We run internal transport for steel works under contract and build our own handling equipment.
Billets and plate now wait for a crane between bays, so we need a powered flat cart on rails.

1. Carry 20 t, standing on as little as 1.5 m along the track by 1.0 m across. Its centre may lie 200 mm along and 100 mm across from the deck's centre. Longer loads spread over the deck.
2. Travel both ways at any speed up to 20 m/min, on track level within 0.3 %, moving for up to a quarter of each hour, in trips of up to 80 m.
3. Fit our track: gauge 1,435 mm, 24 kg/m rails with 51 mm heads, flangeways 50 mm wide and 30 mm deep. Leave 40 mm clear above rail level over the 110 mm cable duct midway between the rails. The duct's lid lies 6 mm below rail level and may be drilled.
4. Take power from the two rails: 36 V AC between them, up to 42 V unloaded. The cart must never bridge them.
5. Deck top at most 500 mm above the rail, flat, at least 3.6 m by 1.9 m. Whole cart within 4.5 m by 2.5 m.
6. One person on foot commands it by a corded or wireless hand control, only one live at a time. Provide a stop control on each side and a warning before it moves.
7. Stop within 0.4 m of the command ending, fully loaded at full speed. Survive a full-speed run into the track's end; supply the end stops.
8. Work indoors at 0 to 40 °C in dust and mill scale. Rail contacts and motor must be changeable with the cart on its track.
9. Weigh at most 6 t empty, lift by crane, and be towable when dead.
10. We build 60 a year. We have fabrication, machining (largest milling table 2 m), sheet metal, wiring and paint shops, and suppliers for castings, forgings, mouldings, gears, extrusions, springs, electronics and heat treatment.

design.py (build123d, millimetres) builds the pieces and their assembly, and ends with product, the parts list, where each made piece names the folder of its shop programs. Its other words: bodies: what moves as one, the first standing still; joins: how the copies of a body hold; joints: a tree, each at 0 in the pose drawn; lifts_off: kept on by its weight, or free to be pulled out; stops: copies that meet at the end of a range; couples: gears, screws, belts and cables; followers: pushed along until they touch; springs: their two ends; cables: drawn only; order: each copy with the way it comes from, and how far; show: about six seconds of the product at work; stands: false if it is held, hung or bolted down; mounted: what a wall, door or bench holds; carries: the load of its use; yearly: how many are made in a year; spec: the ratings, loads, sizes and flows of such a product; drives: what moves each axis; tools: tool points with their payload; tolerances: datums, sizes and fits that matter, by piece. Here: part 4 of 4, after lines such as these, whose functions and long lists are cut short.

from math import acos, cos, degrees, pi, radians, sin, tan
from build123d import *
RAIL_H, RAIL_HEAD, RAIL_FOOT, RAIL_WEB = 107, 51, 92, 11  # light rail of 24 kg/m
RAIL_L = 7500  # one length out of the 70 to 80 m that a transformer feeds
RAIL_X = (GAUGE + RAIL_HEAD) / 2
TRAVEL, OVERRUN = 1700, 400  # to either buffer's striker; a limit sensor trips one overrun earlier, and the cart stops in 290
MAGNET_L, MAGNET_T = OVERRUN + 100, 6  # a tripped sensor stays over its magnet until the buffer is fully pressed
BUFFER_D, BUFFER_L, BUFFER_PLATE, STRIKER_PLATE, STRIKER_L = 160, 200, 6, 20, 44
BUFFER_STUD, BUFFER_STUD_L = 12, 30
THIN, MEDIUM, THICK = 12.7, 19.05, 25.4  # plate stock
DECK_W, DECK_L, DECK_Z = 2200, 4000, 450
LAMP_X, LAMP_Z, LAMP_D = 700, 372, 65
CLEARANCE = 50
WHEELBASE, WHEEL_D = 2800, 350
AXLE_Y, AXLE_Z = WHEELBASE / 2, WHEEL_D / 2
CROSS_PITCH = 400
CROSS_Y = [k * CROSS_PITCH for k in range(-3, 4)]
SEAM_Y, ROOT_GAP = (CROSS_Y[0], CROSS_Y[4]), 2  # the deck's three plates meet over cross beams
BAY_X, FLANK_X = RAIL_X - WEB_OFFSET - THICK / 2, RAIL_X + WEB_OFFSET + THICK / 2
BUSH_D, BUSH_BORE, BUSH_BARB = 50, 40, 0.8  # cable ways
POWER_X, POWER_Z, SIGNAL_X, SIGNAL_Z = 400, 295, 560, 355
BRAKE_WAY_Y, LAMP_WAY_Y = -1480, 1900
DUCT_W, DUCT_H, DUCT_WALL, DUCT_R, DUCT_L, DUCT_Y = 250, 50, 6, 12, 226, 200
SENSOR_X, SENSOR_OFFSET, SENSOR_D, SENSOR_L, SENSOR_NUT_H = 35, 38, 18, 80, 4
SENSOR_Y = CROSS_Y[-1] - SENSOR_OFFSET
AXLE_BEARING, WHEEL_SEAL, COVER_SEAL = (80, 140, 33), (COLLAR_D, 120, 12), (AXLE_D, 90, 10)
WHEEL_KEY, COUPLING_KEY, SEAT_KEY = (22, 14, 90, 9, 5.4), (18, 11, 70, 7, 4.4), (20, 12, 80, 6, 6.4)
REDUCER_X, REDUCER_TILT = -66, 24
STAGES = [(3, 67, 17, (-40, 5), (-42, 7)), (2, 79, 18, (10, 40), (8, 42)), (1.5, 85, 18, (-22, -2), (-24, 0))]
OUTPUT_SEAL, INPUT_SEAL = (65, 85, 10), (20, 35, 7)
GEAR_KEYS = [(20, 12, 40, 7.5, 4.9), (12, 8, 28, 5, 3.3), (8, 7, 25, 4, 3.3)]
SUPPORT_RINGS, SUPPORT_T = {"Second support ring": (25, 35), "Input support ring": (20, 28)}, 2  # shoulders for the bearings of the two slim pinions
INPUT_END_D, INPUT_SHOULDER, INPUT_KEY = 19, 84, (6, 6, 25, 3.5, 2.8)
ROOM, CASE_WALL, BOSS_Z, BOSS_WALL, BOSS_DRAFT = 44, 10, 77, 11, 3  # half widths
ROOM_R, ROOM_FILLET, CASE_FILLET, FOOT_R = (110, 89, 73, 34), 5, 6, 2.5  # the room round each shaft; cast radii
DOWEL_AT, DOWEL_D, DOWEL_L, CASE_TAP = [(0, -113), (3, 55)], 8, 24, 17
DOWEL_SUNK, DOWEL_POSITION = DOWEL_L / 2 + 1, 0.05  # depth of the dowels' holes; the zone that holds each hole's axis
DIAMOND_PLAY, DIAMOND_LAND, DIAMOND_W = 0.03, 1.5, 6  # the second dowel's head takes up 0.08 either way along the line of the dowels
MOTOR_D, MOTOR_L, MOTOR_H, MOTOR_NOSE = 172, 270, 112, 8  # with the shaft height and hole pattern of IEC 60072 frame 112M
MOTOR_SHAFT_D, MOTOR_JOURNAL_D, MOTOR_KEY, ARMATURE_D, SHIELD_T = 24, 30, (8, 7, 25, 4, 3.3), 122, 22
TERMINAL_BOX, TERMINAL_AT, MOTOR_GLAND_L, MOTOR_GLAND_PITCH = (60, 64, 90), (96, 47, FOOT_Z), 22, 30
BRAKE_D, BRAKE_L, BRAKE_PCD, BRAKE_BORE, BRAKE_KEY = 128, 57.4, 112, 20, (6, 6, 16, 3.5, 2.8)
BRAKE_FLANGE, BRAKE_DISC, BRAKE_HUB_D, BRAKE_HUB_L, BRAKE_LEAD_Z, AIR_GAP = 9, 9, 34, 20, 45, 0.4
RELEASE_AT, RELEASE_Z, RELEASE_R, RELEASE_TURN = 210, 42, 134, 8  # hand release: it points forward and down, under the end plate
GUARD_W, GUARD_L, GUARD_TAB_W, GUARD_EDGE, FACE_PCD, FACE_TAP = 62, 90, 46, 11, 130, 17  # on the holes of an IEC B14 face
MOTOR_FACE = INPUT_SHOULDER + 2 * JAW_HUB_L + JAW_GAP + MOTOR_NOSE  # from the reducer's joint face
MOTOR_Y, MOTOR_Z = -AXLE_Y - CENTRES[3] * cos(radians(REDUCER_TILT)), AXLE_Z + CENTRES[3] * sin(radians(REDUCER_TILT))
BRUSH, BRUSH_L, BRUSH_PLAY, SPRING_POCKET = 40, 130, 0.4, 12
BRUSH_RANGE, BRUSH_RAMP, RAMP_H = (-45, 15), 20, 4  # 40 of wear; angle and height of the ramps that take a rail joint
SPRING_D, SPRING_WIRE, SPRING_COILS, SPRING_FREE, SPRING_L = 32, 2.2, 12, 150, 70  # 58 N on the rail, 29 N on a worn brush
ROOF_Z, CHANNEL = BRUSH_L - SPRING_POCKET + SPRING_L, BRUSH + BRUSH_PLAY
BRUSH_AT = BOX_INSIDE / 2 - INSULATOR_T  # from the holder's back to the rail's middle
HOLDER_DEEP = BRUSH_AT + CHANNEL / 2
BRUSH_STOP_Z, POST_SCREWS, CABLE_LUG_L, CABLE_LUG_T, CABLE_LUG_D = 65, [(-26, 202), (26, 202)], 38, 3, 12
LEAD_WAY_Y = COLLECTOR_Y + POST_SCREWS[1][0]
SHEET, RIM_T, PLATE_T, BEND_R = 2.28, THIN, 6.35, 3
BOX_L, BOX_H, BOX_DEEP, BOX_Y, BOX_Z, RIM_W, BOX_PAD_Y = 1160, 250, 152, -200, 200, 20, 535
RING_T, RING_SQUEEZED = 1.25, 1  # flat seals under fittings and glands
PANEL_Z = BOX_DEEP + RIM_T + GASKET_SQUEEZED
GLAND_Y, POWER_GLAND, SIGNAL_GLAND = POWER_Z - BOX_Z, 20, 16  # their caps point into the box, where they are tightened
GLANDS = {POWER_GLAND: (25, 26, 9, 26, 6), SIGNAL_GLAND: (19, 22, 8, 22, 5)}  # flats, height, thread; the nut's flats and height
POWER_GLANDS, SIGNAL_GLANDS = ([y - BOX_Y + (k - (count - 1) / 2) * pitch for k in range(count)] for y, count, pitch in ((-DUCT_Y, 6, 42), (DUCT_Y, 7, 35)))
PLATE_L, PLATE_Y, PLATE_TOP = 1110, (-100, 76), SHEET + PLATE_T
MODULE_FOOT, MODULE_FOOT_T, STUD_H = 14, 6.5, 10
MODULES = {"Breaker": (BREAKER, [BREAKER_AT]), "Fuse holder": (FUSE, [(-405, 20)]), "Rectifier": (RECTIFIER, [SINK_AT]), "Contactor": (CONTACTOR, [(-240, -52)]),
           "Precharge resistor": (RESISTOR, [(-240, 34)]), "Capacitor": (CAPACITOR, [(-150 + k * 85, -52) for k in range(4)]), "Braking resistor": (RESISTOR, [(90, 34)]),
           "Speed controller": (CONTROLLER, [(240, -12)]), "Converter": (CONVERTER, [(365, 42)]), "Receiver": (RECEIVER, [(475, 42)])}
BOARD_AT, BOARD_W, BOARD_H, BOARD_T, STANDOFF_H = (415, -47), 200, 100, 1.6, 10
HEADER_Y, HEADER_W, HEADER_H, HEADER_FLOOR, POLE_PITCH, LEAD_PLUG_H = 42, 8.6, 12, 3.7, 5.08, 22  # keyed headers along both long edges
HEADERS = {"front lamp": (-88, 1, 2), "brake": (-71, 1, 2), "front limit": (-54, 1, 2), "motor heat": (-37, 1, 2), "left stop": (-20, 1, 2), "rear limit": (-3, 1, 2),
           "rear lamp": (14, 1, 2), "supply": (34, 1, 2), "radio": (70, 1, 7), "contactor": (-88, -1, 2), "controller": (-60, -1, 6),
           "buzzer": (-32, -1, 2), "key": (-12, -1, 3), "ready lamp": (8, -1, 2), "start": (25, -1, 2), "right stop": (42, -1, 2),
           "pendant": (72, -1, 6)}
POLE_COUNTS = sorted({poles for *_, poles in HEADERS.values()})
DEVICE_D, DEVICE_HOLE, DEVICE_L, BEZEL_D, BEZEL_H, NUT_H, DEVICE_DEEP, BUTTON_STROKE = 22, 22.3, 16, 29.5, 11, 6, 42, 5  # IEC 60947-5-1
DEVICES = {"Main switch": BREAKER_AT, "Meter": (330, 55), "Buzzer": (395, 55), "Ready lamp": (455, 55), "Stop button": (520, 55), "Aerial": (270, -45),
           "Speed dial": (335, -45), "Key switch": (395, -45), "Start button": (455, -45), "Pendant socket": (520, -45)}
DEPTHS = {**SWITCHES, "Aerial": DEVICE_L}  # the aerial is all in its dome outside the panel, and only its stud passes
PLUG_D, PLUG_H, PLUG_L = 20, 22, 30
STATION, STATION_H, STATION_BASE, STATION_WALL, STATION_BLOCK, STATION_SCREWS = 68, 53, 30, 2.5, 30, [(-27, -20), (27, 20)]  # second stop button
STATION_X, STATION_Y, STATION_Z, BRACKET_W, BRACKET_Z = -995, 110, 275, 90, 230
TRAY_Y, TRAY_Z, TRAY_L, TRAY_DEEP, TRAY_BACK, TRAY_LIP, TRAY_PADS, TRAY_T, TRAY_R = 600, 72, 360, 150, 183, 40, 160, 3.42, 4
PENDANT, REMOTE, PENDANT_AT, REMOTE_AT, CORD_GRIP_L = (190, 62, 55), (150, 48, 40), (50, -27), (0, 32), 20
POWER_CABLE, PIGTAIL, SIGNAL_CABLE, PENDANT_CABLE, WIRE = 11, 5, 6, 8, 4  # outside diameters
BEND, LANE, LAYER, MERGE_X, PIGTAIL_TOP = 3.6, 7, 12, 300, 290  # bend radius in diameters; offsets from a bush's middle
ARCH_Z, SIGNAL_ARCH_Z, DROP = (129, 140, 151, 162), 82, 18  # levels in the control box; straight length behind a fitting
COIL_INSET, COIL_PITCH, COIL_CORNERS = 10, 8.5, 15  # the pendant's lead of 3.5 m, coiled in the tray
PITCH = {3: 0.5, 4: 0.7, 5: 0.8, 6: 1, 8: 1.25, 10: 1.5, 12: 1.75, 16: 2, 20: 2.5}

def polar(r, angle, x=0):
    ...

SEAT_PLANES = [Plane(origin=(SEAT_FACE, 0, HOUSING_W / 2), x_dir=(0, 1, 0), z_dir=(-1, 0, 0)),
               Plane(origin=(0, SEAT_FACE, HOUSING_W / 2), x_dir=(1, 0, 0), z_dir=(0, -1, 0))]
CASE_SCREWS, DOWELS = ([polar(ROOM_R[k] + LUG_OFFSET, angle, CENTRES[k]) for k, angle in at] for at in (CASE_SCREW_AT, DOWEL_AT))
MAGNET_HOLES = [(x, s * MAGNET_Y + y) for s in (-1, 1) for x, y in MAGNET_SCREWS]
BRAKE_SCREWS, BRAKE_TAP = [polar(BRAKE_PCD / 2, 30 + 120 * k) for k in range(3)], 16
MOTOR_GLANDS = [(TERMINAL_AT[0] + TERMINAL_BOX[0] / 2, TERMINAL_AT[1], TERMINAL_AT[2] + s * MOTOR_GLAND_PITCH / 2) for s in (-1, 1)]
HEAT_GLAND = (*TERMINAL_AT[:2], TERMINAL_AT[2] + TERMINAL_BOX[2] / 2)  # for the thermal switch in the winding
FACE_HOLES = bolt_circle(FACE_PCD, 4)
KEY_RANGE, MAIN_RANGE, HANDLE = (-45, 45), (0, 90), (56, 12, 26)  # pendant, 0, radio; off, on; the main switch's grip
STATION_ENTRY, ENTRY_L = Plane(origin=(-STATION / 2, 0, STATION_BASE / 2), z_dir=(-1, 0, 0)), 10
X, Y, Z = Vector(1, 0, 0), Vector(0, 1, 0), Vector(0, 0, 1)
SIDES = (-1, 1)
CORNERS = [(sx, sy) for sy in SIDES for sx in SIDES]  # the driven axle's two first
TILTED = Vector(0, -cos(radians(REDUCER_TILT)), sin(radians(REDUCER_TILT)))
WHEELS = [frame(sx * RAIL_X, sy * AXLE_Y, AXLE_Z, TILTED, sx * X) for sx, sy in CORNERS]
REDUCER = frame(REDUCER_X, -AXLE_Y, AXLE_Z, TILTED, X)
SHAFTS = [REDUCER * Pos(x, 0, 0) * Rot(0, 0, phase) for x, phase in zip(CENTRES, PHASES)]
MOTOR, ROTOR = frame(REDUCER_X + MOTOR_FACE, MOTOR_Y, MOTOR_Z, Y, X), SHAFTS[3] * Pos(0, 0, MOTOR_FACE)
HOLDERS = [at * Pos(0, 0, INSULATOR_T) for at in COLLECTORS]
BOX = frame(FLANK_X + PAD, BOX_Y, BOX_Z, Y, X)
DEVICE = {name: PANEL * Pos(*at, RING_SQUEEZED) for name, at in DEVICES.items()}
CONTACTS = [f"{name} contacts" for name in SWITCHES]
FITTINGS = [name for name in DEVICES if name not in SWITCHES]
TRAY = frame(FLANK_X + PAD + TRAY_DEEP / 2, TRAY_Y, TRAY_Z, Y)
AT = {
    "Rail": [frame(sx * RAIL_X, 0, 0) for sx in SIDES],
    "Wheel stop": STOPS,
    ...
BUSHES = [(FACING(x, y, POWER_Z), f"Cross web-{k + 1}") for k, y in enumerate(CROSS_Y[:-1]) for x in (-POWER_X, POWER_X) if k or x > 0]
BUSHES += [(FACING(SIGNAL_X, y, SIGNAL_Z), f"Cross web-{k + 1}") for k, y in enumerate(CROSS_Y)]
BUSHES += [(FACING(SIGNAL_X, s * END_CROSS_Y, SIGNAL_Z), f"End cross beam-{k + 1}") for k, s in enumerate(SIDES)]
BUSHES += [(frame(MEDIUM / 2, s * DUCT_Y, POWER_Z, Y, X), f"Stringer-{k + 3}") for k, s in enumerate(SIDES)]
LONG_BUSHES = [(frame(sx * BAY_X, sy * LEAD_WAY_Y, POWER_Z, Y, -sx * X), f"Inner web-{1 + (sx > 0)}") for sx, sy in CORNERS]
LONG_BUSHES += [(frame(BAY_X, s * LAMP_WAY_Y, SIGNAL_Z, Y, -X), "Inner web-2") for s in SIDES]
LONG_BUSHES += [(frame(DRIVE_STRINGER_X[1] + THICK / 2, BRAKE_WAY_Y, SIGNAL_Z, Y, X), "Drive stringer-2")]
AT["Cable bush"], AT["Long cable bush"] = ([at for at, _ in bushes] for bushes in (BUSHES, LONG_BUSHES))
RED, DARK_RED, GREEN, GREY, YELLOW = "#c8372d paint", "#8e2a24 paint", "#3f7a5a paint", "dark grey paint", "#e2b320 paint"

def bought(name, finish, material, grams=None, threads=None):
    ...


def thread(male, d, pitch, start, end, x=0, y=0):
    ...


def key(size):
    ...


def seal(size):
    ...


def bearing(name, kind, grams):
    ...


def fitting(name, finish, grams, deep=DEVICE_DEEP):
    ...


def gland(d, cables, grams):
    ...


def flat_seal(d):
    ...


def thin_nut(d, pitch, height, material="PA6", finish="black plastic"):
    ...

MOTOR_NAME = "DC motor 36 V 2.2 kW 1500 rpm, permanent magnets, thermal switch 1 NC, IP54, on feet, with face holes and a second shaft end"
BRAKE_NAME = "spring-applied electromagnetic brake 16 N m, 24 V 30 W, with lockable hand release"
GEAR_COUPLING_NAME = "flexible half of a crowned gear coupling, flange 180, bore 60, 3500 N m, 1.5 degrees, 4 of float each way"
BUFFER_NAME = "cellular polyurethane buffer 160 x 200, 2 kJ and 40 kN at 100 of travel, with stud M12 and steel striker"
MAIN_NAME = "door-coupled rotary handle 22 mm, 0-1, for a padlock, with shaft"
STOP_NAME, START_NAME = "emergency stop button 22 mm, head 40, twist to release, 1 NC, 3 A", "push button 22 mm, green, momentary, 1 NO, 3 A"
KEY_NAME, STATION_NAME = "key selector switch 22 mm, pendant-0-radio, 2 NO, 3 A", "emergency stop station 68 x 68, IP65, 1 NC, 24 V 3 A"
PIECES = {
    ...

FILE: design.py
    "Wheel stop": bought("bolt-on wheel stop for 24 kg/m rail, tapped for a buffer", YELLOW, "cast steel",
                         threads=[{"male": False, "d": BUFFER_STUD, "pitch": PITCH[BUFFER_STUD], "from": [0, 0, AXLE_Z], "to": [0, BUFFER_STUD_L + BUFFER_PLATE, AXLE_Z]}]),
    "Buffer foot": bought(BUFFER_NAME, "zinc steel", "mild steel S235", threads=thread(True, BUFFER_STUD, PITCH[BUFFER_STUD], 0, -BUFFER_STUD_L)),
    "Buffer": bought(BUFFER_NAME, "black rubber", "foam", 2000),
    "Striker": bought(BUFFER_NAME, "zinc steel", "mild steel S235"),
    "Floor duct": bought("covered floor duct 110 x 100, 7.5 m", "blackened steel", "mild steel S235",
                         threads=[hole for at in MAGNET_HOLES for hole in thread(False, 6, PITCH[6], RAIL_H - MAGNET_T, RAIL_H - 2 * MAGNET_T, *at)]),
    "Limit magnet": bought("strip magnet 500 x 98 x 6, with two countersunk holes", "black plastic", "ferrite", 1100),
    **{name: key(size) for name, size in {"Wheel key": WHEEL_KEY, "Coupling key": COUPLING_KEY, "Seat key": SEAT_KEY, "Output key": GEAR_KEYS[0],
                                          "Second key": GEAR_KEYS[1], "First key": GEAR_KEYS[2], "Input key": INPUT_KEY, "Motor key": MOTOR_KEY,
                                          "Brake key": BRAKE_KEY}.items()},
    **{name: seal(size) for name, size in {"Wheel seal": WHEEL_SEAL, "Cover seal": COVER_SEAL, "Output seal": OUTPUT_SEAL, "Input seal": INPUT_SEAL}.items()},
    **bearing("Axle bearing", "spherical roller bearing 22216 E, 80x140x33", 2100),
    **bearing("Bearing 6013", "ball bearing 6013, 65x100x18", 440),
    **bearing("Bearing 6207", "ball bearing 6207, 35x72x17", 290),
    **bearing("Bearing 6205", "ball bearing 6205, 25x52x15", 130),
    **bearing("Bearing 6204", "ball bearing 6204, 20x47x14", 110),
    **{name: bought("support ring DIN 988 SS {}x{}x{}".format(*size, SUPPORT_T), "steel", "spring steel") for name, size in SUPPORT_RINGS.items()},
    "Diamond dowel": bought(f"diamond locating pin {DOWEL_D} x {DOWEL_L}, hardened, shank m6, head {DOWEL_D - DIAMOND_PLAY}, lands {DIAMOND_LAND}", "steel", "bearing steel 100Cr6"),
    "Gear sleeve": bought(GEAR_COUPLING_NAME, DARK_RED, "steel C45"),
    "Gear hub": bought(GEAR_COUPLING_NAME, "blackened steel", "steel C45"),
    "Grease nipple": bought("grease nipple DIN 71412 A M10x1", "zinc steel", "mild steel S235", 7, thread(True, 10, 1, 0, -5.5)),
    "Oil plug": bought("screw plug DIN 908 M16x1.5 with sealing ring", "zinc steel", "mild steel S235", 24, thread(True, 16, 1.5, 0, -12)),
    "Breather": bought("breather plug M16x1.5", "brass", "brass C360", 45, thread(True, 16, 1.5, 0, -12)),
    "Reducer jaw hub": bought("jaw coupling hub, size 24, bore 19", "blackened steel", "sintered steel", 480),
    "Motor jaw hub": bought("jaw coupling hub, size 24, bore 24", "blackened steel", "sintered steel", 440),
    "Jaw spider": bought("jaw coupling spider, size 24, 98 Shore A, 60 N m", "red rubber", "TPU", 22),
    "Motor stator": bought(MOTOR_NAME, GREY, "mild steel S235", 24000,
                           [hole for at in BRAKE_SCREWS for hole in thread(False, 6, PITCH[6], MOTOR_L, MOTOR_L - BRAKE_TAP, *at)]
                           + [hole for at in FACE_HOLES for hole in thread(False, 8, PITCH[8], 0, FACE_TAP, *at)]),
    "Motor rotor": bought(MOTOR_NAME, "steel", "steel C45", 14000),
    "Motor shim": bought("shim pack 50 x 50 x 1, hole 11", "steel", "stainless steel 304"),
    "Brake body": bought(BRAKE_NAME, "blackened steel", "mild steel S235", 3300),
    "Brake disc": bought(BRAKE_NAME, "dark grey plastic", "steel C45", 300),
    "Release lever": bought(BRAKE_NAME, "zinc steel", "mild steel S235", 140),
    "Brush": bought("copper-graphite collector brush 40 x 40 x 130 with pigtail, 150 A", "#3a302c plastic", "graphite", 780),
    "Cable lug": bought("tubular cable lug 25 mm2, M8", "tin", "copper", 16),
    "Spring washer": bought("spring lock washer M8, DIN 7980", "zinc steel", "spring steel"),
    "Cable bush": bought("cable bush 50, bore 40, for plate of 19", "black rubber", "rubber EPDM", 24),
    "Long cable bush": bought("cable bush 50, bore 40, for plate of 25", "black rubber", "rubber EPDM", 30),
    "Duct trim": bought("edge trim for a wall of 6, cut to length", "black rubber", "rubber EPDM"),
    "Gasket spacer": bought("round spacer M5 x 4, bore 5.3, outside 10", "brass", "brass C360"),
    "Power gland": gland(POWER_GLAND, "7 to 13", 13),
    "Station gland": gland(POWER_GLAND, "with reducing insert, 5 to 9", 13),
    "Signal gland": gland(SIGNAL_GLAND, "4.5 to 10", 7),
    "Power gland seal": flat_seal(POWER_GLAND),
    "Signal gland seal": flat_seal(SIGNAL_GLAND),
    "Panel seal": flat_seal(DEVICE_D),
    "Power gland nut": thin_nut(POWER_GLAND, 1.5, GLANDS[POWER_GLAND][4]),
    "Signal gland nut": thin_nut(SIGNAL_GLAND, 1.5, GLANDS[SIGNAL_GLAND][4]),
    "Panel nut": thin_nut(DEVICE_D, 1.5, NUT_H),
    "Sensor nut": thin_nut(SENSOR_D, 1, SENSOR_NUT_H, "brass C360", "nickel"),
    "Breaker": bought("moulded-case circuit breaker and isolator, 2 poles, 125 A, 230 V AC, with rotary drive", "grey plastic", "PBT-GF30", 850),
    "Fuse holder": bought("fuse holder, 2 poles, with fuses 6 A gG 10 x 38", "grey plastic", "PBT-GF30", 120),
    "Precharge resistor": bought("wirewound resistor in aluminium, 10 ohm 150 W", "aluminium", "aluminium 6063-T6", 180),
    "Braking resistor": bought("wirewound resistor in aluminium, 2.2 ohm 150 W, 5 kJ a pulse", "aluminium", "aluminium 6063-T6", 180),
    "Rectifier": bought("bridge rectifier module 200 A 400 V", "black plastic", "PBT-GF30", 320),
    "Capacitor": bought("capacitor 33000 uF 63 V, 40 A ripple, in its clamp", "blue plastic", "aluminium 1050-H14", 420),
    "Contactor": bought("DC contactor 200 A 80 V, coil 24 V 12 W", "black plastic", "PBT-GF30", 480),
    "Speed controller": bought("four-quadrant DC speed controller 24 to 72 V, 100 A, 200 A peak, with ramps, overload limit, brake chopper and outputs for brake and contactor",
                               "black paint", "aluminium A380", 1400),
    "Converter": bought("isolated power supply, 24 to 48 V AC in, 24 V DC 4 A out", "aluminium", "aluminium A380", 180),
    "Receiver": bought("radio receiver 433 MHz, 24 V 2 W, with stop, start, forward and reverse relays", "grey plastic", "ABS", 110),
    "Standoff": bought("hexagon standoff M3 x 10, male and female", "brass", "brass C360", 2, thread(True, 3, 0.5, 0, -5) + thread(False, 3, 0.5, STANDOFF_H, STANDOFF_H - 7)),
    **{f"Header {n}": bought(f"board header, {n} poles at 5.08, keyed, 12 A", "green plastic", "PBT-GF30", n) for n in POLE_COUNTS},
    **{f"Lead plug {n}": bought(f"screw terminal plug, {n} poles at 5.08, keyed, 12 A", "green plastic", "PA6", 2 * n) for n in POLE_COUNTS},
    "Main switch": fitting(MAIN_NAME, "yellow plastic", 20, DEVICE_L),
    "Switch handle": bought(MAIN_NAME, "red plastic", "PA6", 60),
    "Meter": fitting("panel voltmeter 0 to 60 V AC, 22 mm", "black plastic", 45),
    "Buzzer": fitting("buzzer 24 V 0.5 W, 22 mm", "black plastic", 25),
    "Ready lamp": fitting("LED pilot lamp 24 V 0.5 W, 22 mm", "green plastic", 20),
    "Aerial": fitting("puck aerial 433 MHz, 22 mm", "black plastic", 40, DEPTHS["Aerial"]),
    "Speed dial": fitting("potentiometer 5 kohm with knob, 22 mm", "black plastic", 35),
    "Pendant socket": fitting("panel socket 22 mm, 6 poles, keyed, 24 V 5 A", "black plastic", 25),
    "Warning lamp": fitting("LED warning lamp 24 V 3 W, lens 65, IP65", "#b5121b plastic", 90, DEVICE_L + THIN),
    "Stop button": fitting(STOP_NAME, "yellow plastic", 20, DEVICE_L),
    "Stop button head": bought(STOP_NAME, "red plastic", "PA6", 18),
    "Start button": fitting(START_NAME, "black plastic", 14, DEVICE_L),
    "Start button head": bought(START_NAME, "green plastic", "PA6", 4),
    "Key switch": fitting(KEY_NAME, "black plastic", 18, DEVICE_L),
    "Key barrel": bought(KEY_NAME, "nickel", "zinc", 22),
    **{block: bought(name, "grey plastic", "PA6", 22, thread(False, DEVICE_D, 1.5, 0, -DEVICE_L)) for block, name in zip(CONTACTS, (STOP_NAME, START_NAME, KEY_NAME))},
    "Station base": bought(STATION_NAME, "grey plastic", "ABS", 60,
                           [{"male": False, "d": POWER_GLAND, "pitch": 1.5, "from": [-STATION / 2, 0, STATION_BASE / 2], "to": [ENTRY_L - STATION / 2, 0, STATION_BASE / 2]}]),
    "Stop station": bought(STATION_NAME, "yellow plastic", "ABS", 90),
    "Stop station head": bought(STATION_NAME, "red plastic", "PA6", 18),
    "Limit sensor": bought("magnetic proximity switch M18, NC, 24 V 0.5 A, range 70", "nickel", "brass C360", 70, thread(True, SENSOR_D, 1, 1, SENSOR_L - 11)),
    "Pendant plug": bought("angled plug, 6 poles, keyed, 24 V 5 A", "black plastic", "PA6", 20),
    "Pendant": bought("pendant station with stop, start, forward and reverse keys, 24 V 3 A", "yellow plastic", "ABS", 380),
    "Remote": bought("radio remote 433 MHz, 5 keys, range 100 m, with its cells", "orange plastic", "ABS", 180),
}


# ================================================================ Bodies and joins
def every(*names):
    return [f"{name}-{k + 1}" for name in names for k in range(len(AT[name]))]


def share(k, parts, *names):
    """The copies of each name that belong to the k-th of so many like assemblies."""
    return [copy for name in names for n, copy in enumerate(every(name)) if n * parts // len(AT[name]) == k]


def on_side(side, *names):
    """The copies that lie left (-1) or right (1) of the track's middle."""
    return [copy for name in names for copy, at in zip(every(name), AT[name]) if at.position.X * side > 0]


def all_to(firsts, seconds, how="weld"):
    return [[a, b, how] for a in firsts for b in seconds]


def each_to(firsts, seconds, how="press"):
    """The first copies, in equal shares, to the second ones."""
    return [[a, seconds[k * len(seconds) // len(firsts)], how] for k, a in enumerate(firsts)]


def in_turn(*pairs):
    return [join for first, second in pairs for join in each_to(every(first), every(second))]


def decks_over(y):
    front, middle, rear = every("Front deck", "Middle deck", "Rear deck")
    return [front] * (y <= SEAM_Y[0]) + [middle] * (SEAM_Y[0] <= y <= SEAM_Y[1]) + [rear] * (y >= SEAM_Y[1])


def under_deck(*names):
    return [[copy, deck, "weld"] for name in names for copy, at in zip(every(name), AT[name]) for deck in decks_over(CROSS_PITCH / 2 * round(2 * at.position.Y / CROSS_PITCH))]


TURNING = ("Wheel", "Wheel hub", "Insulating bush", "Clamp ring", "Clamp screw", "Wheel key", "Spacer sleeve", "Axle bearing inner")
WHEEL_SHAFTS, HALF_KEYS = every("Wheel shaft", "Idle shaft"), every("Coupling key")  # two keys in the wheel shafts, then two in the middle shaft
IDLE_JOINTS = ("left idle wheel", "right idle wheel")
BUTTONS = {"right stop": "Stop button", "left stop": "Stop station", "start": "Start button"}
COLLECTOR_JOINTS = [f"{end} {side} collector" for end in ("front", "rear") for side in ("left", "right")]
BUFFER_PARTS = ("Buffer foot", "Buffer", "Striker")
TRACK = every("Rail", "Wheel stop", *BUFFER_PARTS, "Stop bolt", "Stop nut", "Floor duct", "Limit magnet", "Magnet screw")
MOVING = {
    "driven axle": share(0, 2, *TURNING) + every("Wheel shaft", "Coupling half", "Gear sleeve", "Gear hub", "Coupling key", "Coupling bolt", "Coupling nut",
                                                 "Drive shaft", "Output wheel", "Output key", "Bearing 6013 inner"),
    **{name: share(k + 2, 4, *TURNING) + share(k, 2, "Idle shaft") for k, name in enumerate(IDLE_JOINTS)},
    "third shaft": every("Third pinion", "Second wheel", "Second key", "Bearing 6207 inner"),
    "second shaft": every("Second pinion", "First wheel", "First key", "Second support ring", "Bearing 6205 inner"),
    "motor shaft": every("Input pinion", "Input key", "Input support ring", "Bearing 6204 inner", "Reducer jaw hub", "Jaw spider", "Motor jaw hub",
                         "Motor rotor", "Motor key", "Brake key", "Brake disc"),
    **{name: [brush] for name, brush in zip(COLLECTOR_JOINTS, every("Brush"))},
    **{name: every(f"{button} head") for name, button in BUTTONS.items()},
    "key": every("Key barrel"),
    "main switch": every("Switch handle"),
    "brake release": every("Release lever"),
}
CART = [copy for copy in every(*AT) if copy not in TRACK and not any(copy in body for body in MOVING.values())]

INNER_WEBS, OUTER_WEBS, DECKS = every("Inner web"), every("Beam web"), every("Front deck", "Middle deck", "Rear deck")
CROSS_WEBS, CROSS_FLANGES = every("Cross web"), ["Sensor flange-1", *every("Cross flange"), "Sensor flange-2"]
RIBS = ("Rib", "Box rib", "Lifting rib", "End rib")
SEAT_WEBS = [webs[sx > 0] for sx, _ in CORNERS for webs in (INNER_WEBS, OUTER_WEBS) for _ in SEAT_PLANES]
WELDS = [
    *[join for k in range(2) for join in (
        all_to([INNER_WEBS[k], OUTER_WEBS[k]], share(k, 2, "Top flange", "Bottom flange", "Diaphragm", "End diaphragm", "Cable duct") + every("End plate"))
        + all_to(share(k, 2, "Diaphragm"), share(k, 2, "Bottom flange"))
        + all_to(on_side(SIDES[k], *RIBS), [OUTER_WEBS[k], f"Side plate-{k + 1}"]))],
    *each_to(every("Seat"), SEAT_WEBS, "weld"),
    *all_to(every("Pad"), OUTER_WEBS[1:]),
    *all_to(CROSS_WEBS + CROSS_FLANGES + every("End cross beam"), INNER_WEBS),
    *each_to(CROSS_FLANGES, CROSS_WEBS, "weld"),
    *each_to(every("Stringer"), CROSS_WEBS[:-1], "weld"), *each_to(every("Stringer"), CROSS_WEBS[1:], "weld"),
    *all_to(every("Drive stringer"), [CROSS_WEBS[0], "End cross beam-1", "Shelf-1", DECKS[0]]),
    *all_to(every("End stringer"), [CROSS_WEBS[-1], "End cross beam-2", DECKS[-1]]),
    *all_to(every("Side plate"), every("End plate")),
    *all_to(every("Top flange", "Side plate"), DECKS),
    *each_to(every("Sling plate"), DECKS[1:], "weld"),
    *under_deck("Cross web", "End cross beam", "Stringer", *RIBS, "End plate", "Post", "Stop bracket"),
    *all_to(every("Post"), ["End cross beam-1", "Shelf-1"]),
    *all_to(every("Motor base", "Torque lug"), ["Shelf-1"]),
    *all_to(every("Box shell", "Box rim"), every("Box end")), ["Box rim-1", "Box shell-1", "weld"], ["Hatch doubler-1", "Hatch-1", "weld"],
]
SOCKETS, LEAD_PLUGS = (every(*[f"{kind} {count}" for count in POLE_COUNTS]) for kind in ("Header", "Lead plug"))
CASES = ["Gear case-1", "Gear case cover-1"]
# Seals and dowels are drawn as fitted, without the oversize that they are sold with
# The jaw hubs' set screws are left out, and the brake's disc, which slides on a keyed hub, is one with it
FITS = [
    *in_turn(("Insulating bush", "Wheel"), ("Insulating bush", "Wheel hub"), ("Wheel seal", "Bearing housing"), ("Coupling half", "Wheel shaft"), ("Gear hub", "Drive shaft"),
             ("Cover seal", "Open cover"), ("Seat key", "Seat"), ("Output wheel", "Drive shaft"), ("Output key", "Drive shaft"), ("Bearing 6013 inner", "Drive shaft"),
             ("Second wheel", "Third pinion"), ("Second key", "Third pinion"), ("Bearing 6207 inner", "Third pinion"),
             ("First wheel", "Second pinion"), ("First key", "Second pinion"), ("Bearing 6205 inner", "Second pinion"),
             ("Reducer jaw hub", "Input pinion"), ("Input key", "Input pinion"), ("Bearing 6204 inner", "Input pinion"), ("Input seal", "Gear case"),
             ("Dowel", "Gear case"), ("Diamond dowel", "Gear case"),
             ("Motor jaw hub", "Motor rotor"), ("Motor key", "Motor rotor"), ("Brake key", "Motor rotor"), ("Brake disc", "Motor rotor"),
             ("Duct trim", "Cable duct")),
    *[join for name in ("Wheel hub", "Wheel key", "Axle bearing inner") for join in each_to(every(name), WHEEL_SHAFTS)],
    *each_to(HALF_KEYS[:2], WHEEL_SHAFTS[:2]), *each_to(HALF_KEYS[2:], every("Drive shaft")),
    *each_to(every("Output seal"), CASES),
    *[join for plate in ("Buffer foot", "Striker") for join in each_to(every("Buffer"), every(plate), "glue")],  # bonded by the maker
    *each_to(LEAD_PLUGS + every("Pendant plug"), SOCKETS + every("Pendant socket"), "snap"),
    *each_to(every("Cable bush", "Long cable bush"), [plate for _, plate in BUSHES + LONG_BUSHES], "snap"),
]
LAID = [*all_to(every("Hatch"), every("Drive stringer") + [CROSS_WEBS[0], "End cross beam-1"], "rests"), *all_to(every("Pendant", "Remote"), every("Tray"), "rests")]


# ================================================================ Cable ways
def point(at, x=0, y=0, z=0):
    return (at * Pos(x, y, z)).position


def cart_point(x, y, z):
    return Vector(x, y, RAIL_H + z)


def numbers(vector):
    return [round(value, 3) for value in vector]


def cable(d, colour, *corners, start="cart"):
    """A cable from corner to corner, each bend with a radius of BEND diameters."""
    ways = [(b - a).normalized() for a, b in zip(corners, corners[1:])]
    through = [[start, corners[0], ways[0]]]
    for corner, before, after in zip(corners[1:], ways, ways[1:]):
        reach = BEND * d * tan(radians(before.get_angle(after)) / 2)
        reach = max(reach, d)
        through += [["cart", corner - before * reach, before], ["cart", corner + after * reach, after]]
    through.append(["cart", corners[-1], ways[-1]])
    return {"d": d, "finish": f"{colour} rubber", "through": [[body, numbers(at), numbers(way)] for body, at, way in through]}


def terminal(name, k, copy=0):
    """In the control box's own coordinates, as are the five that follow."""
    module, (x, y) = MODULES[name][0], MODULES[name][1][copy]
    return x + module[3][k][0], y + module[3][k][1], PLATE_TOP + module[2] + STUD_H


def header(name):
    x, edge, _ = HEADERS[name]
    return BOARD_AT[0] + x, BOARD_AT[1] + edge * HEADER_Y, PLATE_TOP + STANDOFF_H + BOARD_T + LEAD_PLUG_H


def device_back(name):
    return *DEVICES[name], PANEL_Z + SHEET + RING_SQUEEZED - DEPTHS.get(name, DEVICE_DEEP)


def arch(a, b, top):
    return [point(BOX, *at) for at in (a, (*a[:2], top), (*b[:2], top), b)]


def service_loop(a, b, fold, level):
    """From the back of a fitting in the panel to a terminal, folded once, so that the panel can be laid down in front of the box."""
    high = a[2] - DROP
    return [point(BOX, *at) for at in (a, (*a[:2], high), (*fold, high), (*fold, level), (*b[:2], level), b)]


def from_gland(x, end, top):
    """The last corners of a cable that comes in through the box's back."""
    return arch((x, GLAND_Y, 0), end, top)[1:]


def pigtail(k):
    (sx, sy), at = CORNERS[k], HOLDERS[k]
    x, y, z = -sx * sy * POST_SCREWS[1][0], POST_SCREWS[1][1] + CABLE_LUG_L, HOLDER_DEEP + CABLE_LUG_D / 2
    return cable(PIGTAIL, "#b87333", point(at, 0, BRUSH_L - SPRING_POCKET, BRUSH_AT), point(at, 0, PIGTAIL_TOP, BRUSH_AT), point(at, x, PIGTAIL_TOP, z), point(at, x, y, z),
                 start=COLLECTOR_JOINTS[k])


def rail_lead(k):
    """From a collector, through the beam's inner web, along the cross beams' bushes and out through the duct to the breaker."""
    sx, sy = CORNERS[k]
    n, x = (sx < 0) * 2 + (sy > 0), sx * (RAIL_X + (CHANNEL + CABLE_LUG_D) / 2)
    lane = BOX_Y + POWER_GLANDS[n]
    turn = lane if sx > 0 else -DUCT_Y + sy * LANE
    corners = [(x, sy * LEAD_WAY_Y, POST_SCREWS[1][1] + CABLE_LUG_L), (x, sy * LEAD_WAY_Y, POWER_Z), (sx * POWER_X, sy * LEAD_WAY_Y, POWER_Z - LAYER),
               (sx * POWER_X, turn, POWER_Z - LAYER), *[(MERGE_X - BAY_X, turn, POWER_Z), (MERGE_X, turn, POWER_Z)] * (sx < 0), (MERGE_X + POWER_X, lane, POWER_Z)]
    return cable(POWER_CABLE, "black", *[cart_point(*c) for c in corners], *from_gland(POWER_GLANDS[n], terminal("Breaker", n), ARCH_Z[n]))


def motor_lead(k, colour):
    gland, lane, x = point(MOTOR, *MOTOR_GLANDS[1 - k]) + Y * MOTOR_GLAND_L, BOX_Y + POWER_GLANDS[4 + k], POWER_X + LANE * (1 - 2 * k)
    corners = [(x, CROSS_Y[0] - 90, POWER_Z + LAYER), (x, lane, POWER_Z + LAYER), (MERGE_X + POWER_X, lane, POWER_Z)]
    return cable(POWER_CABLE, colour, gland, gland + Y * 80, *[cart_point(*c) for c in corners], *from_gland(POWER_GLANDS[4 + k], terminal("Speed controller", 2 + k), ARCH_Z[0]))


def signal(name, *corners):
    """From a device on the cart through the second duct to its header."""
    gland = SIGNAL_GLANDS[list(HEADERS).index(name)]
    lane, (x, y, z) = BOX_Y + gland, corners[-1]
    if name == "left stop":
        way = [(POWER_X, lane, POWER_Z)]
    else:
        way = [(x, DUCT_Y + (CROSS_PITCH / 2 - BUSH_D) * (1 if y > 0 else -1), z), (x, lane, POWER_Z)]
    return cable(SIGNAL_CABLE, "grey", *[cart_point(*c) for c in (*corners, *way)], *from_gland(gland, header(name), SIGNAL_ARCH_Z))


def lamp_cable(name, s):
    return signal(name, (LAMP_X, s * (DECK_L / 2 - DEVICE_L - THIN), LAMP_Z), (LAMP_X, s * LAMP_WAY_Y, LAMP_Z), (SIGNAL_X + LANE, s * LAMP_WAY_Y, SIGNAL_Z))


def limit_cable(name, s):
    return signal(name, (SENSOR_X, s * SENSOR_Y, CLEARANCE + SENSOR_L), (SENSOR_X, s * SENSOR_Y, SIGNAL_Z), (SIGNAL_X - LANE, s * SENSOR_Y, SIGNAL_Z))


def heat_cable():
    x, y, z = point(MOTOR, *HEAT_GLAND) + X * MOTOR_GLAND_L / 2 - Z * RAIL_H
    way, level = BRAKE_WAY_Y + LANE, SIGNAL_Z + LAYER
    return signal("motor heat", (x, y, z), (x + MOTOR_GLAND_L * 2, y, z), (x + MOTOR_GLAND_L * 2, way, level), (SIGNAL_X - LANE, way, level))


def pendant_lead():
    """From the plug over the tray's lip, round and down inside its walls, and up to the cord grip."""
    a, b, floor = TRAY_L / 2 - COIL_INSET, TRAY_DEEP / 2 - COIL_INSET, TRAY_T + PENDANT_CABLE / 2
    turn, (x, y), grip_z = [(a, -b), (a, b), (-a, b), (-a, -b)], PENDANT_AT, TRAY_T + PENDANT[2] / 2
    coil = [(*turn[k % 4], floor + (COIL_CORNERS - 1 - k) * COIL_PITCH / 4) for k in range(COIL_CORNERS)]
    plug, grip = point(DEVICE["Pendant socket"], PLUG_L, 0, PLUG_H), x - PENDANT[0] / 2 - CORD_GRIP_L
    way = [(-a / 2, -b, 2 * grip_z), *coil, (-a, y, floor), (-0.75 * a, y, floor), (grip - DROP, y, grip_z), (grip, y, grip_z)]
    return cable(PENDANT_CABLE, "black", plug, plug + Y * 55, *[point(TRAY, *corner) for corner in way])


STATION_LEAD = (STATION_X - STATION_BASE / 2, STATION_Y + STATION_BLOCK / 2, STATION_Z)
BRAKE_X = REDUCER_X + MOTOR_FACE + MOTOR_L + BRAKE_LEAD_Z
BANK = [[terminal("Capacitor", pole, copy) for copy in range(len(AT["Capacitor"]))] + [terminal("Speed controller", pole)] for pole in (0, 1)]
POWER_LINKS = [("black", terminal("Breaker", 4), terminal("Rectifier", 0), ARCH_Z[0]), ("black", terminal("Breaker", 5), terminal("Rectifier", 1), ARCH_Z[1]),
               ("red", terminal("Rectifier", 2), terminal("Contactor", 0), ARCH_Z[0]), ("red", terminal("Contactor", 1), BANK[0][0], ARCH_Z[1]),
               ("blue", terminal("Rectifier", 3), BANK[1][0], ARCH_Z[1]), *[(colour, a, b, ARCH_Z[1]) for colour, studs in zip(("red", "blue"), BANK) for a, b in zip(studs, studs[1:])]]
BRANCH_LINKS = [*[("black", terminal("Rectifier", k), terminal("Fuse holder", k), top) for k, top in enumerate((102, 88))],
                *[("red", terminal("Contactor", k), terminal("Precharge resistor", k), 104) for k in (0, 1)],
                *[("black", terminal("Speed controller", 6 + k), terminal("Braking resistor", k), 92) for k in (0, 1)]]
WIRE_LINKS = [("grey", terminal("Fuse holder", 2), terminal("Converter", 0), 114), ("grey", terminal("Converter", 1), header("supply"), 68),
              ("grey", terminal("Receiver", 0), header("radio"), 68), ("grey", terminal("Contactor", 2), header("contactor"), 150),
              ("grey", terminal("Speed controller", 4), header("controller"), 86)]
# The panel's wires: fitting, terminal, where the slack is folded and the level that it returns on
PANEL_LINKS = [("Aerial", terminal("Receiver", 1), (210, 20), 90), ("Meter", terminal("Converter", 0), (510, 80), 66),
               ("Speed dial", terminal("Speed controller", 5), (130, -110), 83), ("Buzzer", header("buzzer"), (230, -20), 80),
               ("Ready lamp", header("ready lamp"), (290, -100), 76), ("Stop button", header("right stop"), (310, -10), 76),
               ("Key switch", header("key"), (550, 30), 60), ("Start button", header("start"), (560, 80), 72), ("Pendant socket", header("pendant"), (570, 90), 82)]


# ================================================================ Order of assembly
def put(copies, way=None, travel=0):
    return {"put": copies, "from": numbers(way), "travel": travel} if travel else {"put": copies}


def put_along(copies, *moves):
    return {"put": copies, "path": [numbers(move) for move in moves]}


def put_each(name, travel, copies=None):
    """Each copy along its own axis; those that come the same way, in one step."""
    ways = {}
    for copy, at in zip(every(name), AT[name]):
        if copy in (copies or [copy]):
            ways.setdefault(tuple(numbers(at.z_axis.direction)), []).append(copy)
    return [put(together, way, travel) for way, together in ways.items()]


def group(name, *steps):
    return {"group": name, "steps": list(steps)}


def beam_steps(k):
    mine, out = lambda *names: share(k, 2, *names), SIDES[k] * X
    seats = [copy for copy, web in zip(every("Seat"), SEAT_WEBS) if web in mine("Inner web", "Beam web")]
    return [group(f"beam {k + 1}", put(mine("Bottom flange")), put([INNER_WEBS[k]], Z, 400), put(mine("Diaphragm", "End diaphragm"), Z, 400),
                  put([OUTER_WEBS[k]], out, 100), put(mine("Top flange"), Z, 100), put(mine("Cable duct"), out, 260),
                  *put_each("Seat", 200, seats), *[put(every("Pad"), out, 60)] * k)]


def wheel_steps(k):
    mine, out, driven = lambda *names: share(k, 4, *names), CORNERS[k][0] * X, k < 2
    bushes, steps, closing = mine("Insulating bush"), [], []
    steps.append(group(f"wheel {k + 1}", put(mine("Wheel")), put(bushes[:1], -out, 70), put(bushes[1:], out, 70), put(mine("Wheel hub"), -out, 110),
                       put(mine("Clamp ring"), out, 30), put(mine("Clamp screw"), out, 40)))
    if driven:
        steps.append(group(f"open cover {k + 1}", put(share(k, 2, "Open cover")), put(share(k, 2, "Cover seal"), out, 30)))
    inner, outer = (f"@open cover {k + 1}", f"Blind cover-{k + 1}") if driven else (f"Blind cover-{2 * k - 1}", f"Blind cover-{2 * k}")
    for side, way, cover, travel in ((2 * k + 1, out, outer, 110), (2 * k, -out, inner, 420 if driven else 110)):
        of_side = lambda *names: share(side, 8, *names)
        steps.append(group(f"housing {side + 1}", put(of_side("Bearing housing")), put(of_side("Wheel seal"), -way, 20),
                           put(of_side("Axle bearing inner", "Axle bearing outer"), way, 50)))
        closing += [put([f"@housing {side + 1}"], way, travel), put([cover], way, travel), put(of_side("Cover bolt", "Grease nipple"), way, 35)]
    if driven:
        closing += [put([HALF_KEYS[k]], TILTED, 30), put(share(k, 2, "Coupling half"), -out, 110)]
    return steps + [group(f"wheel shaft {k + 1}", put([WHEEL_SHAFTS[k]]), put(mine("Wheel key"), TILTED, 30), put([f"@wheel {k + 1}"], out, 180),
                          put(mine("Spacer sleeve"), out, 80), *closing)]


def put_from_rim(name, travel):
    """Toward the axle, then along it."""
    return [put_along([copy], at.z_axis.direction * travel, (at.position - REDUCER.position).project_to_plane(Plane.YZ) * 3) for copy, at in zip(every(name), AT[name])]


def put_through_hatch(copies, way):
    return put_along(copies, way * 140, Y * 220, Z * 400)


def put_round_coupling(name, back):
    """Down the hatch behind the jaw coupling, then over or under it; back is the last move's length along the motor's axis."""
    steps = []
    for k, (copy, at) in enumerate(zip(every(name), AT[name])):
        side = 1 if k < len(AT[name]) / 2 else -1
        steps.append(put_along([copy], *[-X * back] * (back > 0), side * Z * 40, Y * (MOTOR_Y + 150 - at.position.Y), Z * 400))
    return steps


def wheel_on(wheel, key_name, way):
    return [*put_each(key_name, 30), put(every(wheel), way, 260)]


def gear_shaft(name, shaft, number, *steps, support=None):
    """Both bearings are pressed on by their inner rings, while an anvil reaches the shaft's other end."""
    for k, way in enumerate((X, -X)):
        if support:
            steps += (put(share(k, 2, support), way, 100),)
        steps += (put(share(k, 2, f"Bearing {number} inner", f"Bearing {number} outer"), way, 330),)
    return group(name, put(every(shaft)), *steps)


def collector_steps(k):
    mine, out = lambda *names: share(k, 4, *names), CORNERS[k][0] * X
    return [group(f"collector {k + 1}", put(mine("Insulating plate")), put(mine("Brush holder"), out, 30), put(mine("Holder screw"), out, 70)),
            group(f"brush {k + 1}", put(mine("Brush")), put(mine("Brush spring"), Z, 30)),
            group(f"holder cover {k + 1}", put(mine("Holder cover")), put(mine("Spring washer")[:1], out, 20), put(mine("Brush stop screw"), out, 30))]


def window_steps(k):
    """Through the window, as when a brush is changed."""
    mine, out = lambda *names: share(k, 4, *names), CORNERS[k][0] * X
    return [put_along([f"@brush {k + 1}"], out * 42, Z * 101, out * 200), put_along([f"@holder cover {k + 1}"], out * 15, Z * 95, out * 200),
            put(mine("Holder cover screw", "Cable lug"), out, 200), put(mine("Spring washer")[1:], out, 200), put(mine("Terminal screw"), out, 200)]


ORDER = [
    *[step for k in range(2) for step in beam_steps(k)],
    *[group(f"cross beam {k + 1}", put([flange]), put([web], Z, 50)) for k, (flange, web) in enumerate(zip(CROSS_FLANGES, CROSS_WEBS))],
    group("shelf", put(every("Shelf")), put(every("Motor base", "Torque lug"), Z, 50)),
    *[step for k in range(4) for step in wheel_steps(k) + collector_steps(k)],
    gear_shaft("output shaft", "Drive shaft", 6013, *wheel_on("Output wheel", "Output key", -X)),
    gear_shaft("third shaft", "Third pinion", 6207, *wheel_on("Second wheel", "Second key", X)),
    gear_shaft("second shaft", "Second pinion", 6205, *wheel_on("First wheel", "First key", -X), support="Second support ring"),
    gear_shaft("input shaft", "Input pinion", 6204, support="Input support ring"),
    group("case", put(CASES[:1]), put(["Output seal-1", "Input seal-1"], -X, 90), put(every("Dowel", "Diamond dowel"), -X, 30)),
    group("case cover", put(CASES[1:]), put(["Output seal-2"], X, 90)),

    # The four shafts are meshed from the side and stand in a nest; the case slides down over their outer rings, and the jaw hub is pressed on before the cover hides its shaft's end.
    group("reducer", put(["@output shaft"]), *[put([f"@{name} shaft"], TILTED, 100) for name in ("third", "second", "input")], put(["@case"], X, 380),
          *put_each("Input key", 20), put(every("Reducer jaw hub"), X, 50), put(["@case cover"], -X, 320),
          put(every("Case screw", "Oil plug", "Breather"), -X, 80), put(every("Jaw spider"), X, 25)),
    group("driven axle", put(["@reducer"]), put(HALF_KEYS[2:], TILTED, 30), *[put(share(k, 2, "Gear sleeve", "Gear hub"), s * X, 110) for k, s in enumerate(SIDES)],
          *[put([f"@wheel shaft {k + 1}"], s * X, 30) for k, s in enumerate(SIDES)], *put_from_rim("Coupling bolt", 65), *put_from_rim("Coupling nut", 30)),
    group("motor", put(every("Motor stator", "Motor rotor")), *put_each("Motor key", 20), put(every("Motor jaw hub"), -X, 40), *put_each("Brake key", 20),
          put(every("Brake body", "Brake disc", "Release lever"), X, 40), put(every("Brake screw"), X, 80)),
    group("board", put(every("Relay board")), put(SOCKETS, X, 20)),
    group("mounting plate", put(every("Mounting plate")), put(every(*MODULES, "Standoff"), X, 30), put(["@board"], X, 60), put(every("Module screw", "Board screw"), X, 100)),
    group("heat sink", put(every("Heat sink")), put(every("Sink O-ring"), X, 10)),
    group("box", put(every("Box shell")), put(["Box end-1"], -Y, 20), put(["Box end-2"], Y, 20), put(every("Box rim"), X, 20),
          *[put_along(copies, X * 20, -Z * 40, X * 170) for copies in (every("Power gland seal")[:-1] + every("Signal gland seal"), every("Power gland", "Signal gland"))],
          put(every("Power gland nut", "Signal gland nut"), -X, 20),
          put(["@heat sink"], -X, 40), put(["@mounting plate"], X, 250), put(every("Sink screw"), X, 250)),
    group("panel", put(every("Box panel")), put(every("Panel seal"), X, 10), put(every(*DEVICES, "Stop button head", "Start button head", "Key barrel", "Switch handle"), X, 130),
          put(every(*CONTACTS) + every("Panel nut")[:len(FITTINGS)], -X, 130)),
    group("hatch", put(every("Hatch")), put(every("Hatch doubler"), -Z, 20)),
    *[group(name, put([deck]), put(share(k, 2, "Sling plate"), -Z, 20)) for k, (name, deck) in enumerate(zip(("middle deck", "rear deck"), DECKS[1:]))],
    group("cart",
          put(["@beam 2"]), put([f"@cross beam {k + 1}" for k in range(len(CROSS_Y))], -X, 100), put(["@beam 1"], -X, 100),
          put(every("End cross beam"), -Z, 400), put(every("Stringer", "End stringer", "Drive stringer"), Z, 300),
          *[put(on_side(s, *RIBS), s * X, 100) for s in SIDES], *[put([f"Side plate-{k + 1}"], s * X, 50) for k, s in enumerate(SIDES)],
          *[put([f"End plate-{k + 1}"], s * Y, 50) for k, s in enumerate(SIDES)], put(DECKS[:1] + ["@middle deck", "@rear deck"], Z, 50),
          put(every("Post", "Stop bracket"), -Z, 400), put(["@shelf"], -Z, 200),
          *put_each("Cable bush", 35), *put_each("Long cable bush", 40), *put_each("Duct trim", 20), *put_each("Seat key", 20),
          *[put_along([f"@collector {k + 1}"], sx * X * 20, -Z * 300) for k, (sx, _) in enumerate(CORNERS)],
          *put_each("Insulator washer", 200), *put_each("Insulator screw", 200), *put_each("Housing shim", 20),
          *[put_along([f"@{name}"], (s * Y - Z) * 6, -Z * 450) for name, s in (("driven axle", -1), ("wheel shaft 3", 1), ("wheel shaft 4", 1))], *put_each("Housing screw", 65),
          *[step for k in range(4) for step in window_steps(k)],
          put_through_hatch(["Torque link-1"], X), put_through_hatch(["Torque link-2"], -X), put_through_hatch(every("Link bolt"), -X), put_through_hatch(every("Link nut"), X),
          put(every("Motor shim"), Z, 400), put_along(["@motor"], X * 17, Z * 400),
          put(every("Motor washer"), Z, 400), put(every("Motor bolt"), Z, 400), *put_round_coupling("Coupling guard", 0), *put_round_coupling("Guard bolt", 25),
          put(every("Warning lamp")[:1], -Y, 40), put(every("Warning lamp")[1:], Y, 40), *put_each("Panel nut", 25, every("Panel nut")[len(FITTINGS):]),
          put(every("Limit sensor"), -Z, 90), put(every("Sensor nut")[2:], -Z, 40),
          *[put_along([f"Sensor nut-{k + 1}"], Z * 40, -s * Y * 100, -Z * 200) for k, s in enumerate(SIDES)],
          put(every("Station base"), -X, 120), put(every("Station screw"), -X, 120), put(every("Power gland seal")[-1:], Y, 20), put(every("Station gland"), Y, 30),
          put(every("Stop station", "Stop station head"), -X, 120), put(every("Pad O-ring"), X, 250),
          put(["@box"] + every("Tray"), X, 300), put(every("Box screw") + LEAD_PLUGS, X, 250), put(every("Box gasket"), X, 60), put(every("Gasket spacer"), X, 60),
          put(["@panel"], X, 130), put(every("Panel screw", "Pendant plug"), X, 60),
          put_along(every("Pendant", "Remote"), Z * 70, X * 250)),
    put(every("Rail", "Floor duct")), put(every("Limit magnet"), Z, 30), put(every("Magnet screw"), Z, 30),
    *[put(share(k, 2, "Wheel stop"), s * Y, 400) for k, s in enumerate(SIDES)], *put_each("Stop bolt", 120), *put_each("Stop nut", 40),
    *[put([f"{name}-{k + 1}" for name in BUFFER_PARTS], -sy * Y, 50) for k, (_, sy) in enumerate(CORNERS)],
    put(["@cart"], Z, 250), put(["@hatch"], Z, 50),
]

ROLL = pi * WHEEL_D / 360  # mm of travel a degree of the axles
GEAR_JOINTS = ("driven axle", "third shaft", "second shaft", "motor shaft")
TURNED = {"key": (DEVICE["Key switch"], X, KEY_RANGE, ("Key barrel", "Key switch")), "main switch": (DEVICE["Main switch"], X, MAIN_RANGE, ("Switch handle", "Main switch")),
          "brake release": (AT["Release lever"][0], -AT["Release lever"][0].y_axis.direction, (0, RELEASE_TURN), ("Release lever", "Brake body"))}
MESHES = [("Third pinion-1", "Output wheel-1"), ("Second pinion-1", "Second wheel-1"), ("Input pinion-1", "First wheel-1")]


def joint(name, kind, at, axis, **more):
    return {"name": name, "type": kind, "on": "cart", "moves": name, "at": numbers(at.position), "axis": numbers(axis), **more}


def case_tolerances(side):
    """The joint face and the dowel holes locate a case half; the holes are reamed in the set-up that bores its bearing seats."""
    joint_face, dowels = numbers((*polar(ROOM_R[0] + CASE_WALL / 2, 160), 0)), [numbers((*at, side * DOWEL_SUNK / 2)) for at in DOWELS]
    return {"datums": [joint_face, *dowels], "features": [{"at": at, "size": "H7", "position": DOWEL_POSITION} for at in dowels]}


product = {
    "name": "Rail transfer cart, 20 t",
    "yearly": 60,
    "pieces": PIECES,
    "bodies": {"track": TRACK, "cart": CART, **MOVING},
    "joins": WELDS + FITS + LAID + all_to(SOCKETS, every("Relay board"), "solder"),
    "joints": [
        # 70 to 80 m a transformer; here it ends at the stops of the one length drawn
        {"name": "travel", "type": "slide", "on": "track", "moves": "cart", "at": [0, 0, RAIL_H], "axis": [0, 1, 0], "range": [-TRAVEL, TRAVEL], "lifts_off": True},
        *[joint(name, "hinge", at, X) for name, at in zip(GEAR_JOINTS + IDLE_JOINTS, SHAFTS + WHEELS[2:])],
        *[joint(name, "slide", at, Z, range=list(BRUSH_RANGE)) for name, at in zip(COLLECTOR_JOINTS, AT["Brush"])],
        # The stop buttons latch; the start button is not held but springs back, inside its unit
        *[joint(name, "slide", AT[f"{button} head"][0], -AT[button][0].z_axis.direction, range=[0, BUTTON_STROKE], holds_by=every(f"{button} head", button))
          for name, button in BUTTONS.items()],
        *[joint(name, "hinge", at, axis, range=list(ends), holds_by=every(*pair)) for name, (at, axis, ends, pair) in TURNED.items()],
    ],
    "stops": [
        {"joint": "travel", "at": -TRAVEL, "between": ["Wheel-1", "Striker-1"]},
        {"joint": "travel", "at": TRAVEL, "between": ["Wheel-3", "Striker-3"]},
        *[{"joint": name, "at": at, "between": share(k, 4, "Brush", "Brush stop screw")} for k, name in enumerate(COLLECTOR_JOINTS) for at in BRUSH_RANGE],
        *[{"joint": name, "at": at, "between": every(f"{button} head", button)} for name, button in BUTTONS.items() for at in (0, BUTTON_STROKE)],
        *[{"joint": name, "at": at, "between": every(*pair)} for name, (_, _, ends, pair) in TURNED.items() for at in ends],
    ],
    "couples": [
        *[{"follows": GEAR_JOINTS[k + 1], "drive": GEAR_JOINTS[k], "ratio": -big / small, "between": list(MESHES[k])} for k, (_, big, small, *_) in enumerate(STAGES)],
        {"follows": "travel", "drive": "driven axle", "friction": True, "ratio": -ROLL, "between": ["Rail-1", "Wheel-1"]},
        *[{"follows": name, "drive": "travel", "friction": True, "ratio": -1 / ROLL, "between": [f"Wheel-{k + 3}", f"Rail-{k + 1}"]} for k, name in enumerate(IDLE_JOINTS)],
    ],
    "followers": [{"joint": name, "between": [f"Brush-{k + 1}", f"Rail-{k % 2 + 1}"], "toward": -1} for k, name in enumerate(COLLECTOR_JOINTS)],
    "springs": [{"copy": f"Brush spring-{k + 1}", "from": ["cart", numbers(point(at))], "to": [name, numbers(point(at, z=SPRING_L))]}
                for k, (name, at) in enumerate(zip(COLLECTOR_JOINTS, AT["Brush spring"]))],
    # 14 N m of the motor through 81.7 : 1 at 86 %; the controller limits the current to twice the rated one. 110 degrees a second are 20 m/min.
    # The pull is 5.6 kN, 11.2 at the peak, against 3.6 kN of rolling resistance under full load. The brake holds 7.5 kN.
    "drives": [{"joint": "driven axle", "by": ["Motor stator-1", "Motor rotor-1"], "rated": 980, "peak": 1960, "speed": 110, "brake": True}],
    "tools": [{"on": "Middle deck-1", "at": [0, 0, RAIL_H + DECK_Z], "payload_kg": 20000}],
    "carries": [{"on": DECKS, "newtons": 196200}],
    # Supply rails
    #   36 V AC, up to 125 A at full power: track transformer (not part of the cart) > both rails > two brushes a rail > 25 mm2 leads > 125 A breaker, which is the main switch > 200 A bridge.
    #   35 to 47 V DC: bridge > 200 A contactor > four capacitors > speed controller, 200 A peak > motor, at up to 36 V and 75 A, 150 A at the start; all in 25 mm2.
    #     The capacitors bear 160 A of ripple and carry 115 at full power. 10 ohm across the contactor charge them in 6 s; only then does the controller let it close.
    #     With the contactor open that resistor passes 5 A at most, a sixteenth of the torque that the brake holds, and the controller is disabled too.
    #     The chopper is set to 61 V, over the 58 V that a track of 42 V gives at rest. It feeds the braking resistor: 0.8 kJ and at most 1.1 kW a loaded stop. Both resistors have short leads of 6 mm2.
    #     The bridge gives off up to 150 W to the heat sink, the box and the frame, for a quarter of the time.
    #   24 V DC, 2.6 A of 4 A: the bridge's AC studs > short taps of 6 mm2 > two 6 A fuses > meter and converter > header "supply" > relay board, with a fuse of its own.
    # Outputs of the relay board, each by a cable of two cores or more from the header of its name
    #   contactor coil 0.5 A; brake 1.25 A; the controller's enable, forward and reverse inputs; front lamp, rear lamp and buzzer, 0.3 A, flashing; ready lamp.
    #   The controller works the brake's relay. On a call it lets lamps and buzzer warn for 1 s, then opens the brake; when the call ends, it ramps down for 1.5 s (250 mm)
    #   and closes the brake at standstill. Its overload limit is set to the motor's 75 A.
    # Inputs
    #   Right stop, left stop and the motor's thermal switch lie in series ahead of the key, which feeds either the pendant or the radio; the other one is dead and may be away.
    #   The chosen one's stop contact closes the loop of the hold relay. Opening it anywhere drops contactor and brake at once, and only a start key, on the panel or
    #   on the chosen one, sets the relay again. Forward and reverse lock each other out; front limit and rear limit each break their own direction.
    #   The speed dial is wired to the controller. A dead cart is towed with the brake's hand release pulled.
    #   There is no encoder and no fan. The lugs and cores at the cables' ends in the box are not drawn
    "cables": [
        *[pigtail(k) for k in range(4)], *[rail_lead(k) for k in range(4)], motor_lead(0, "red"), motor_lead(1, "blue"),
        lamp_cable("front lamp", -1), lamp_cable("rear lamp", 1), limit_cable("front limit", -1), limit_cable("rear limit", 1), heat_cable(),
        signal("brake", (BRAKE_X, MOTOR_Y + BRAKE_D / 2, MOTOR_Z), (BRAKE_X, MOTOR_Y + BRAKE_D, MOTOR_Z), (BRAKE_X, BRAKE_WAY_Y, SIGNAL_Z), (SIGNAL_X, BRAKE_WAY_Y, SIGNAL_Z)),
        signal("left stop", STATION_LEAD, (STATION_LEAD[0], DUCT_Y, STATION_Z), (-FLANK_X - BUSH_D, DUCT_Y, POWER_Z), (MERGE_X - POWER_X / 2, DUCT_Y, POWER_Z)),
        *[cable(d, colour, *arch(a, b, top)) for d, links in ((POWER_CABLE, POWER_LINKS), (SIGNAL_CABLE, BRANCH_LINKS), (WIRE, WIRE_LINKS)) for colour, a, b, top in links],
        *[cable(WIRE, "grey", *service_loop(device_back(name), end, fold, level)) for name, end, fold, level in PANEL_LINKS],
        pendant_lead(),
    ],
    "order": ORDER,
    "show": [{"move": {"main switch": MAIN_RANGE[1]}, "seconds": 0.3}, {"move": {"key": KEY_RANGE[1]}, "seconds": 0.3},
             {"move": {"start": BUTTON_STROKE}, "seconds": 0.2}, {"move": {"start": 0}, "seconds": 0.2}, {"light": True, "seconds": 0.3},
             {"move": {"driven axle": 330}, "seconds": 3, "steady": True}, {"move": {"driven axle": 0}, "seconds": 3, "steady": True}],
    "tolerances": {"Gear case": case_tolerances(1), "Gear case cover": case_tolerances(-1)},
    "stands": False,
    "mounted": every("Rail", "Floor duct"),
    "spec": {"grams": 5520000, "size": [DECK_W, RAIL_L, RAIL_H + DECK_Z], "volts": 36, "watts": 2750, "loads": [{"joint": "driven axle", "newton_metres": 1960}]},
}
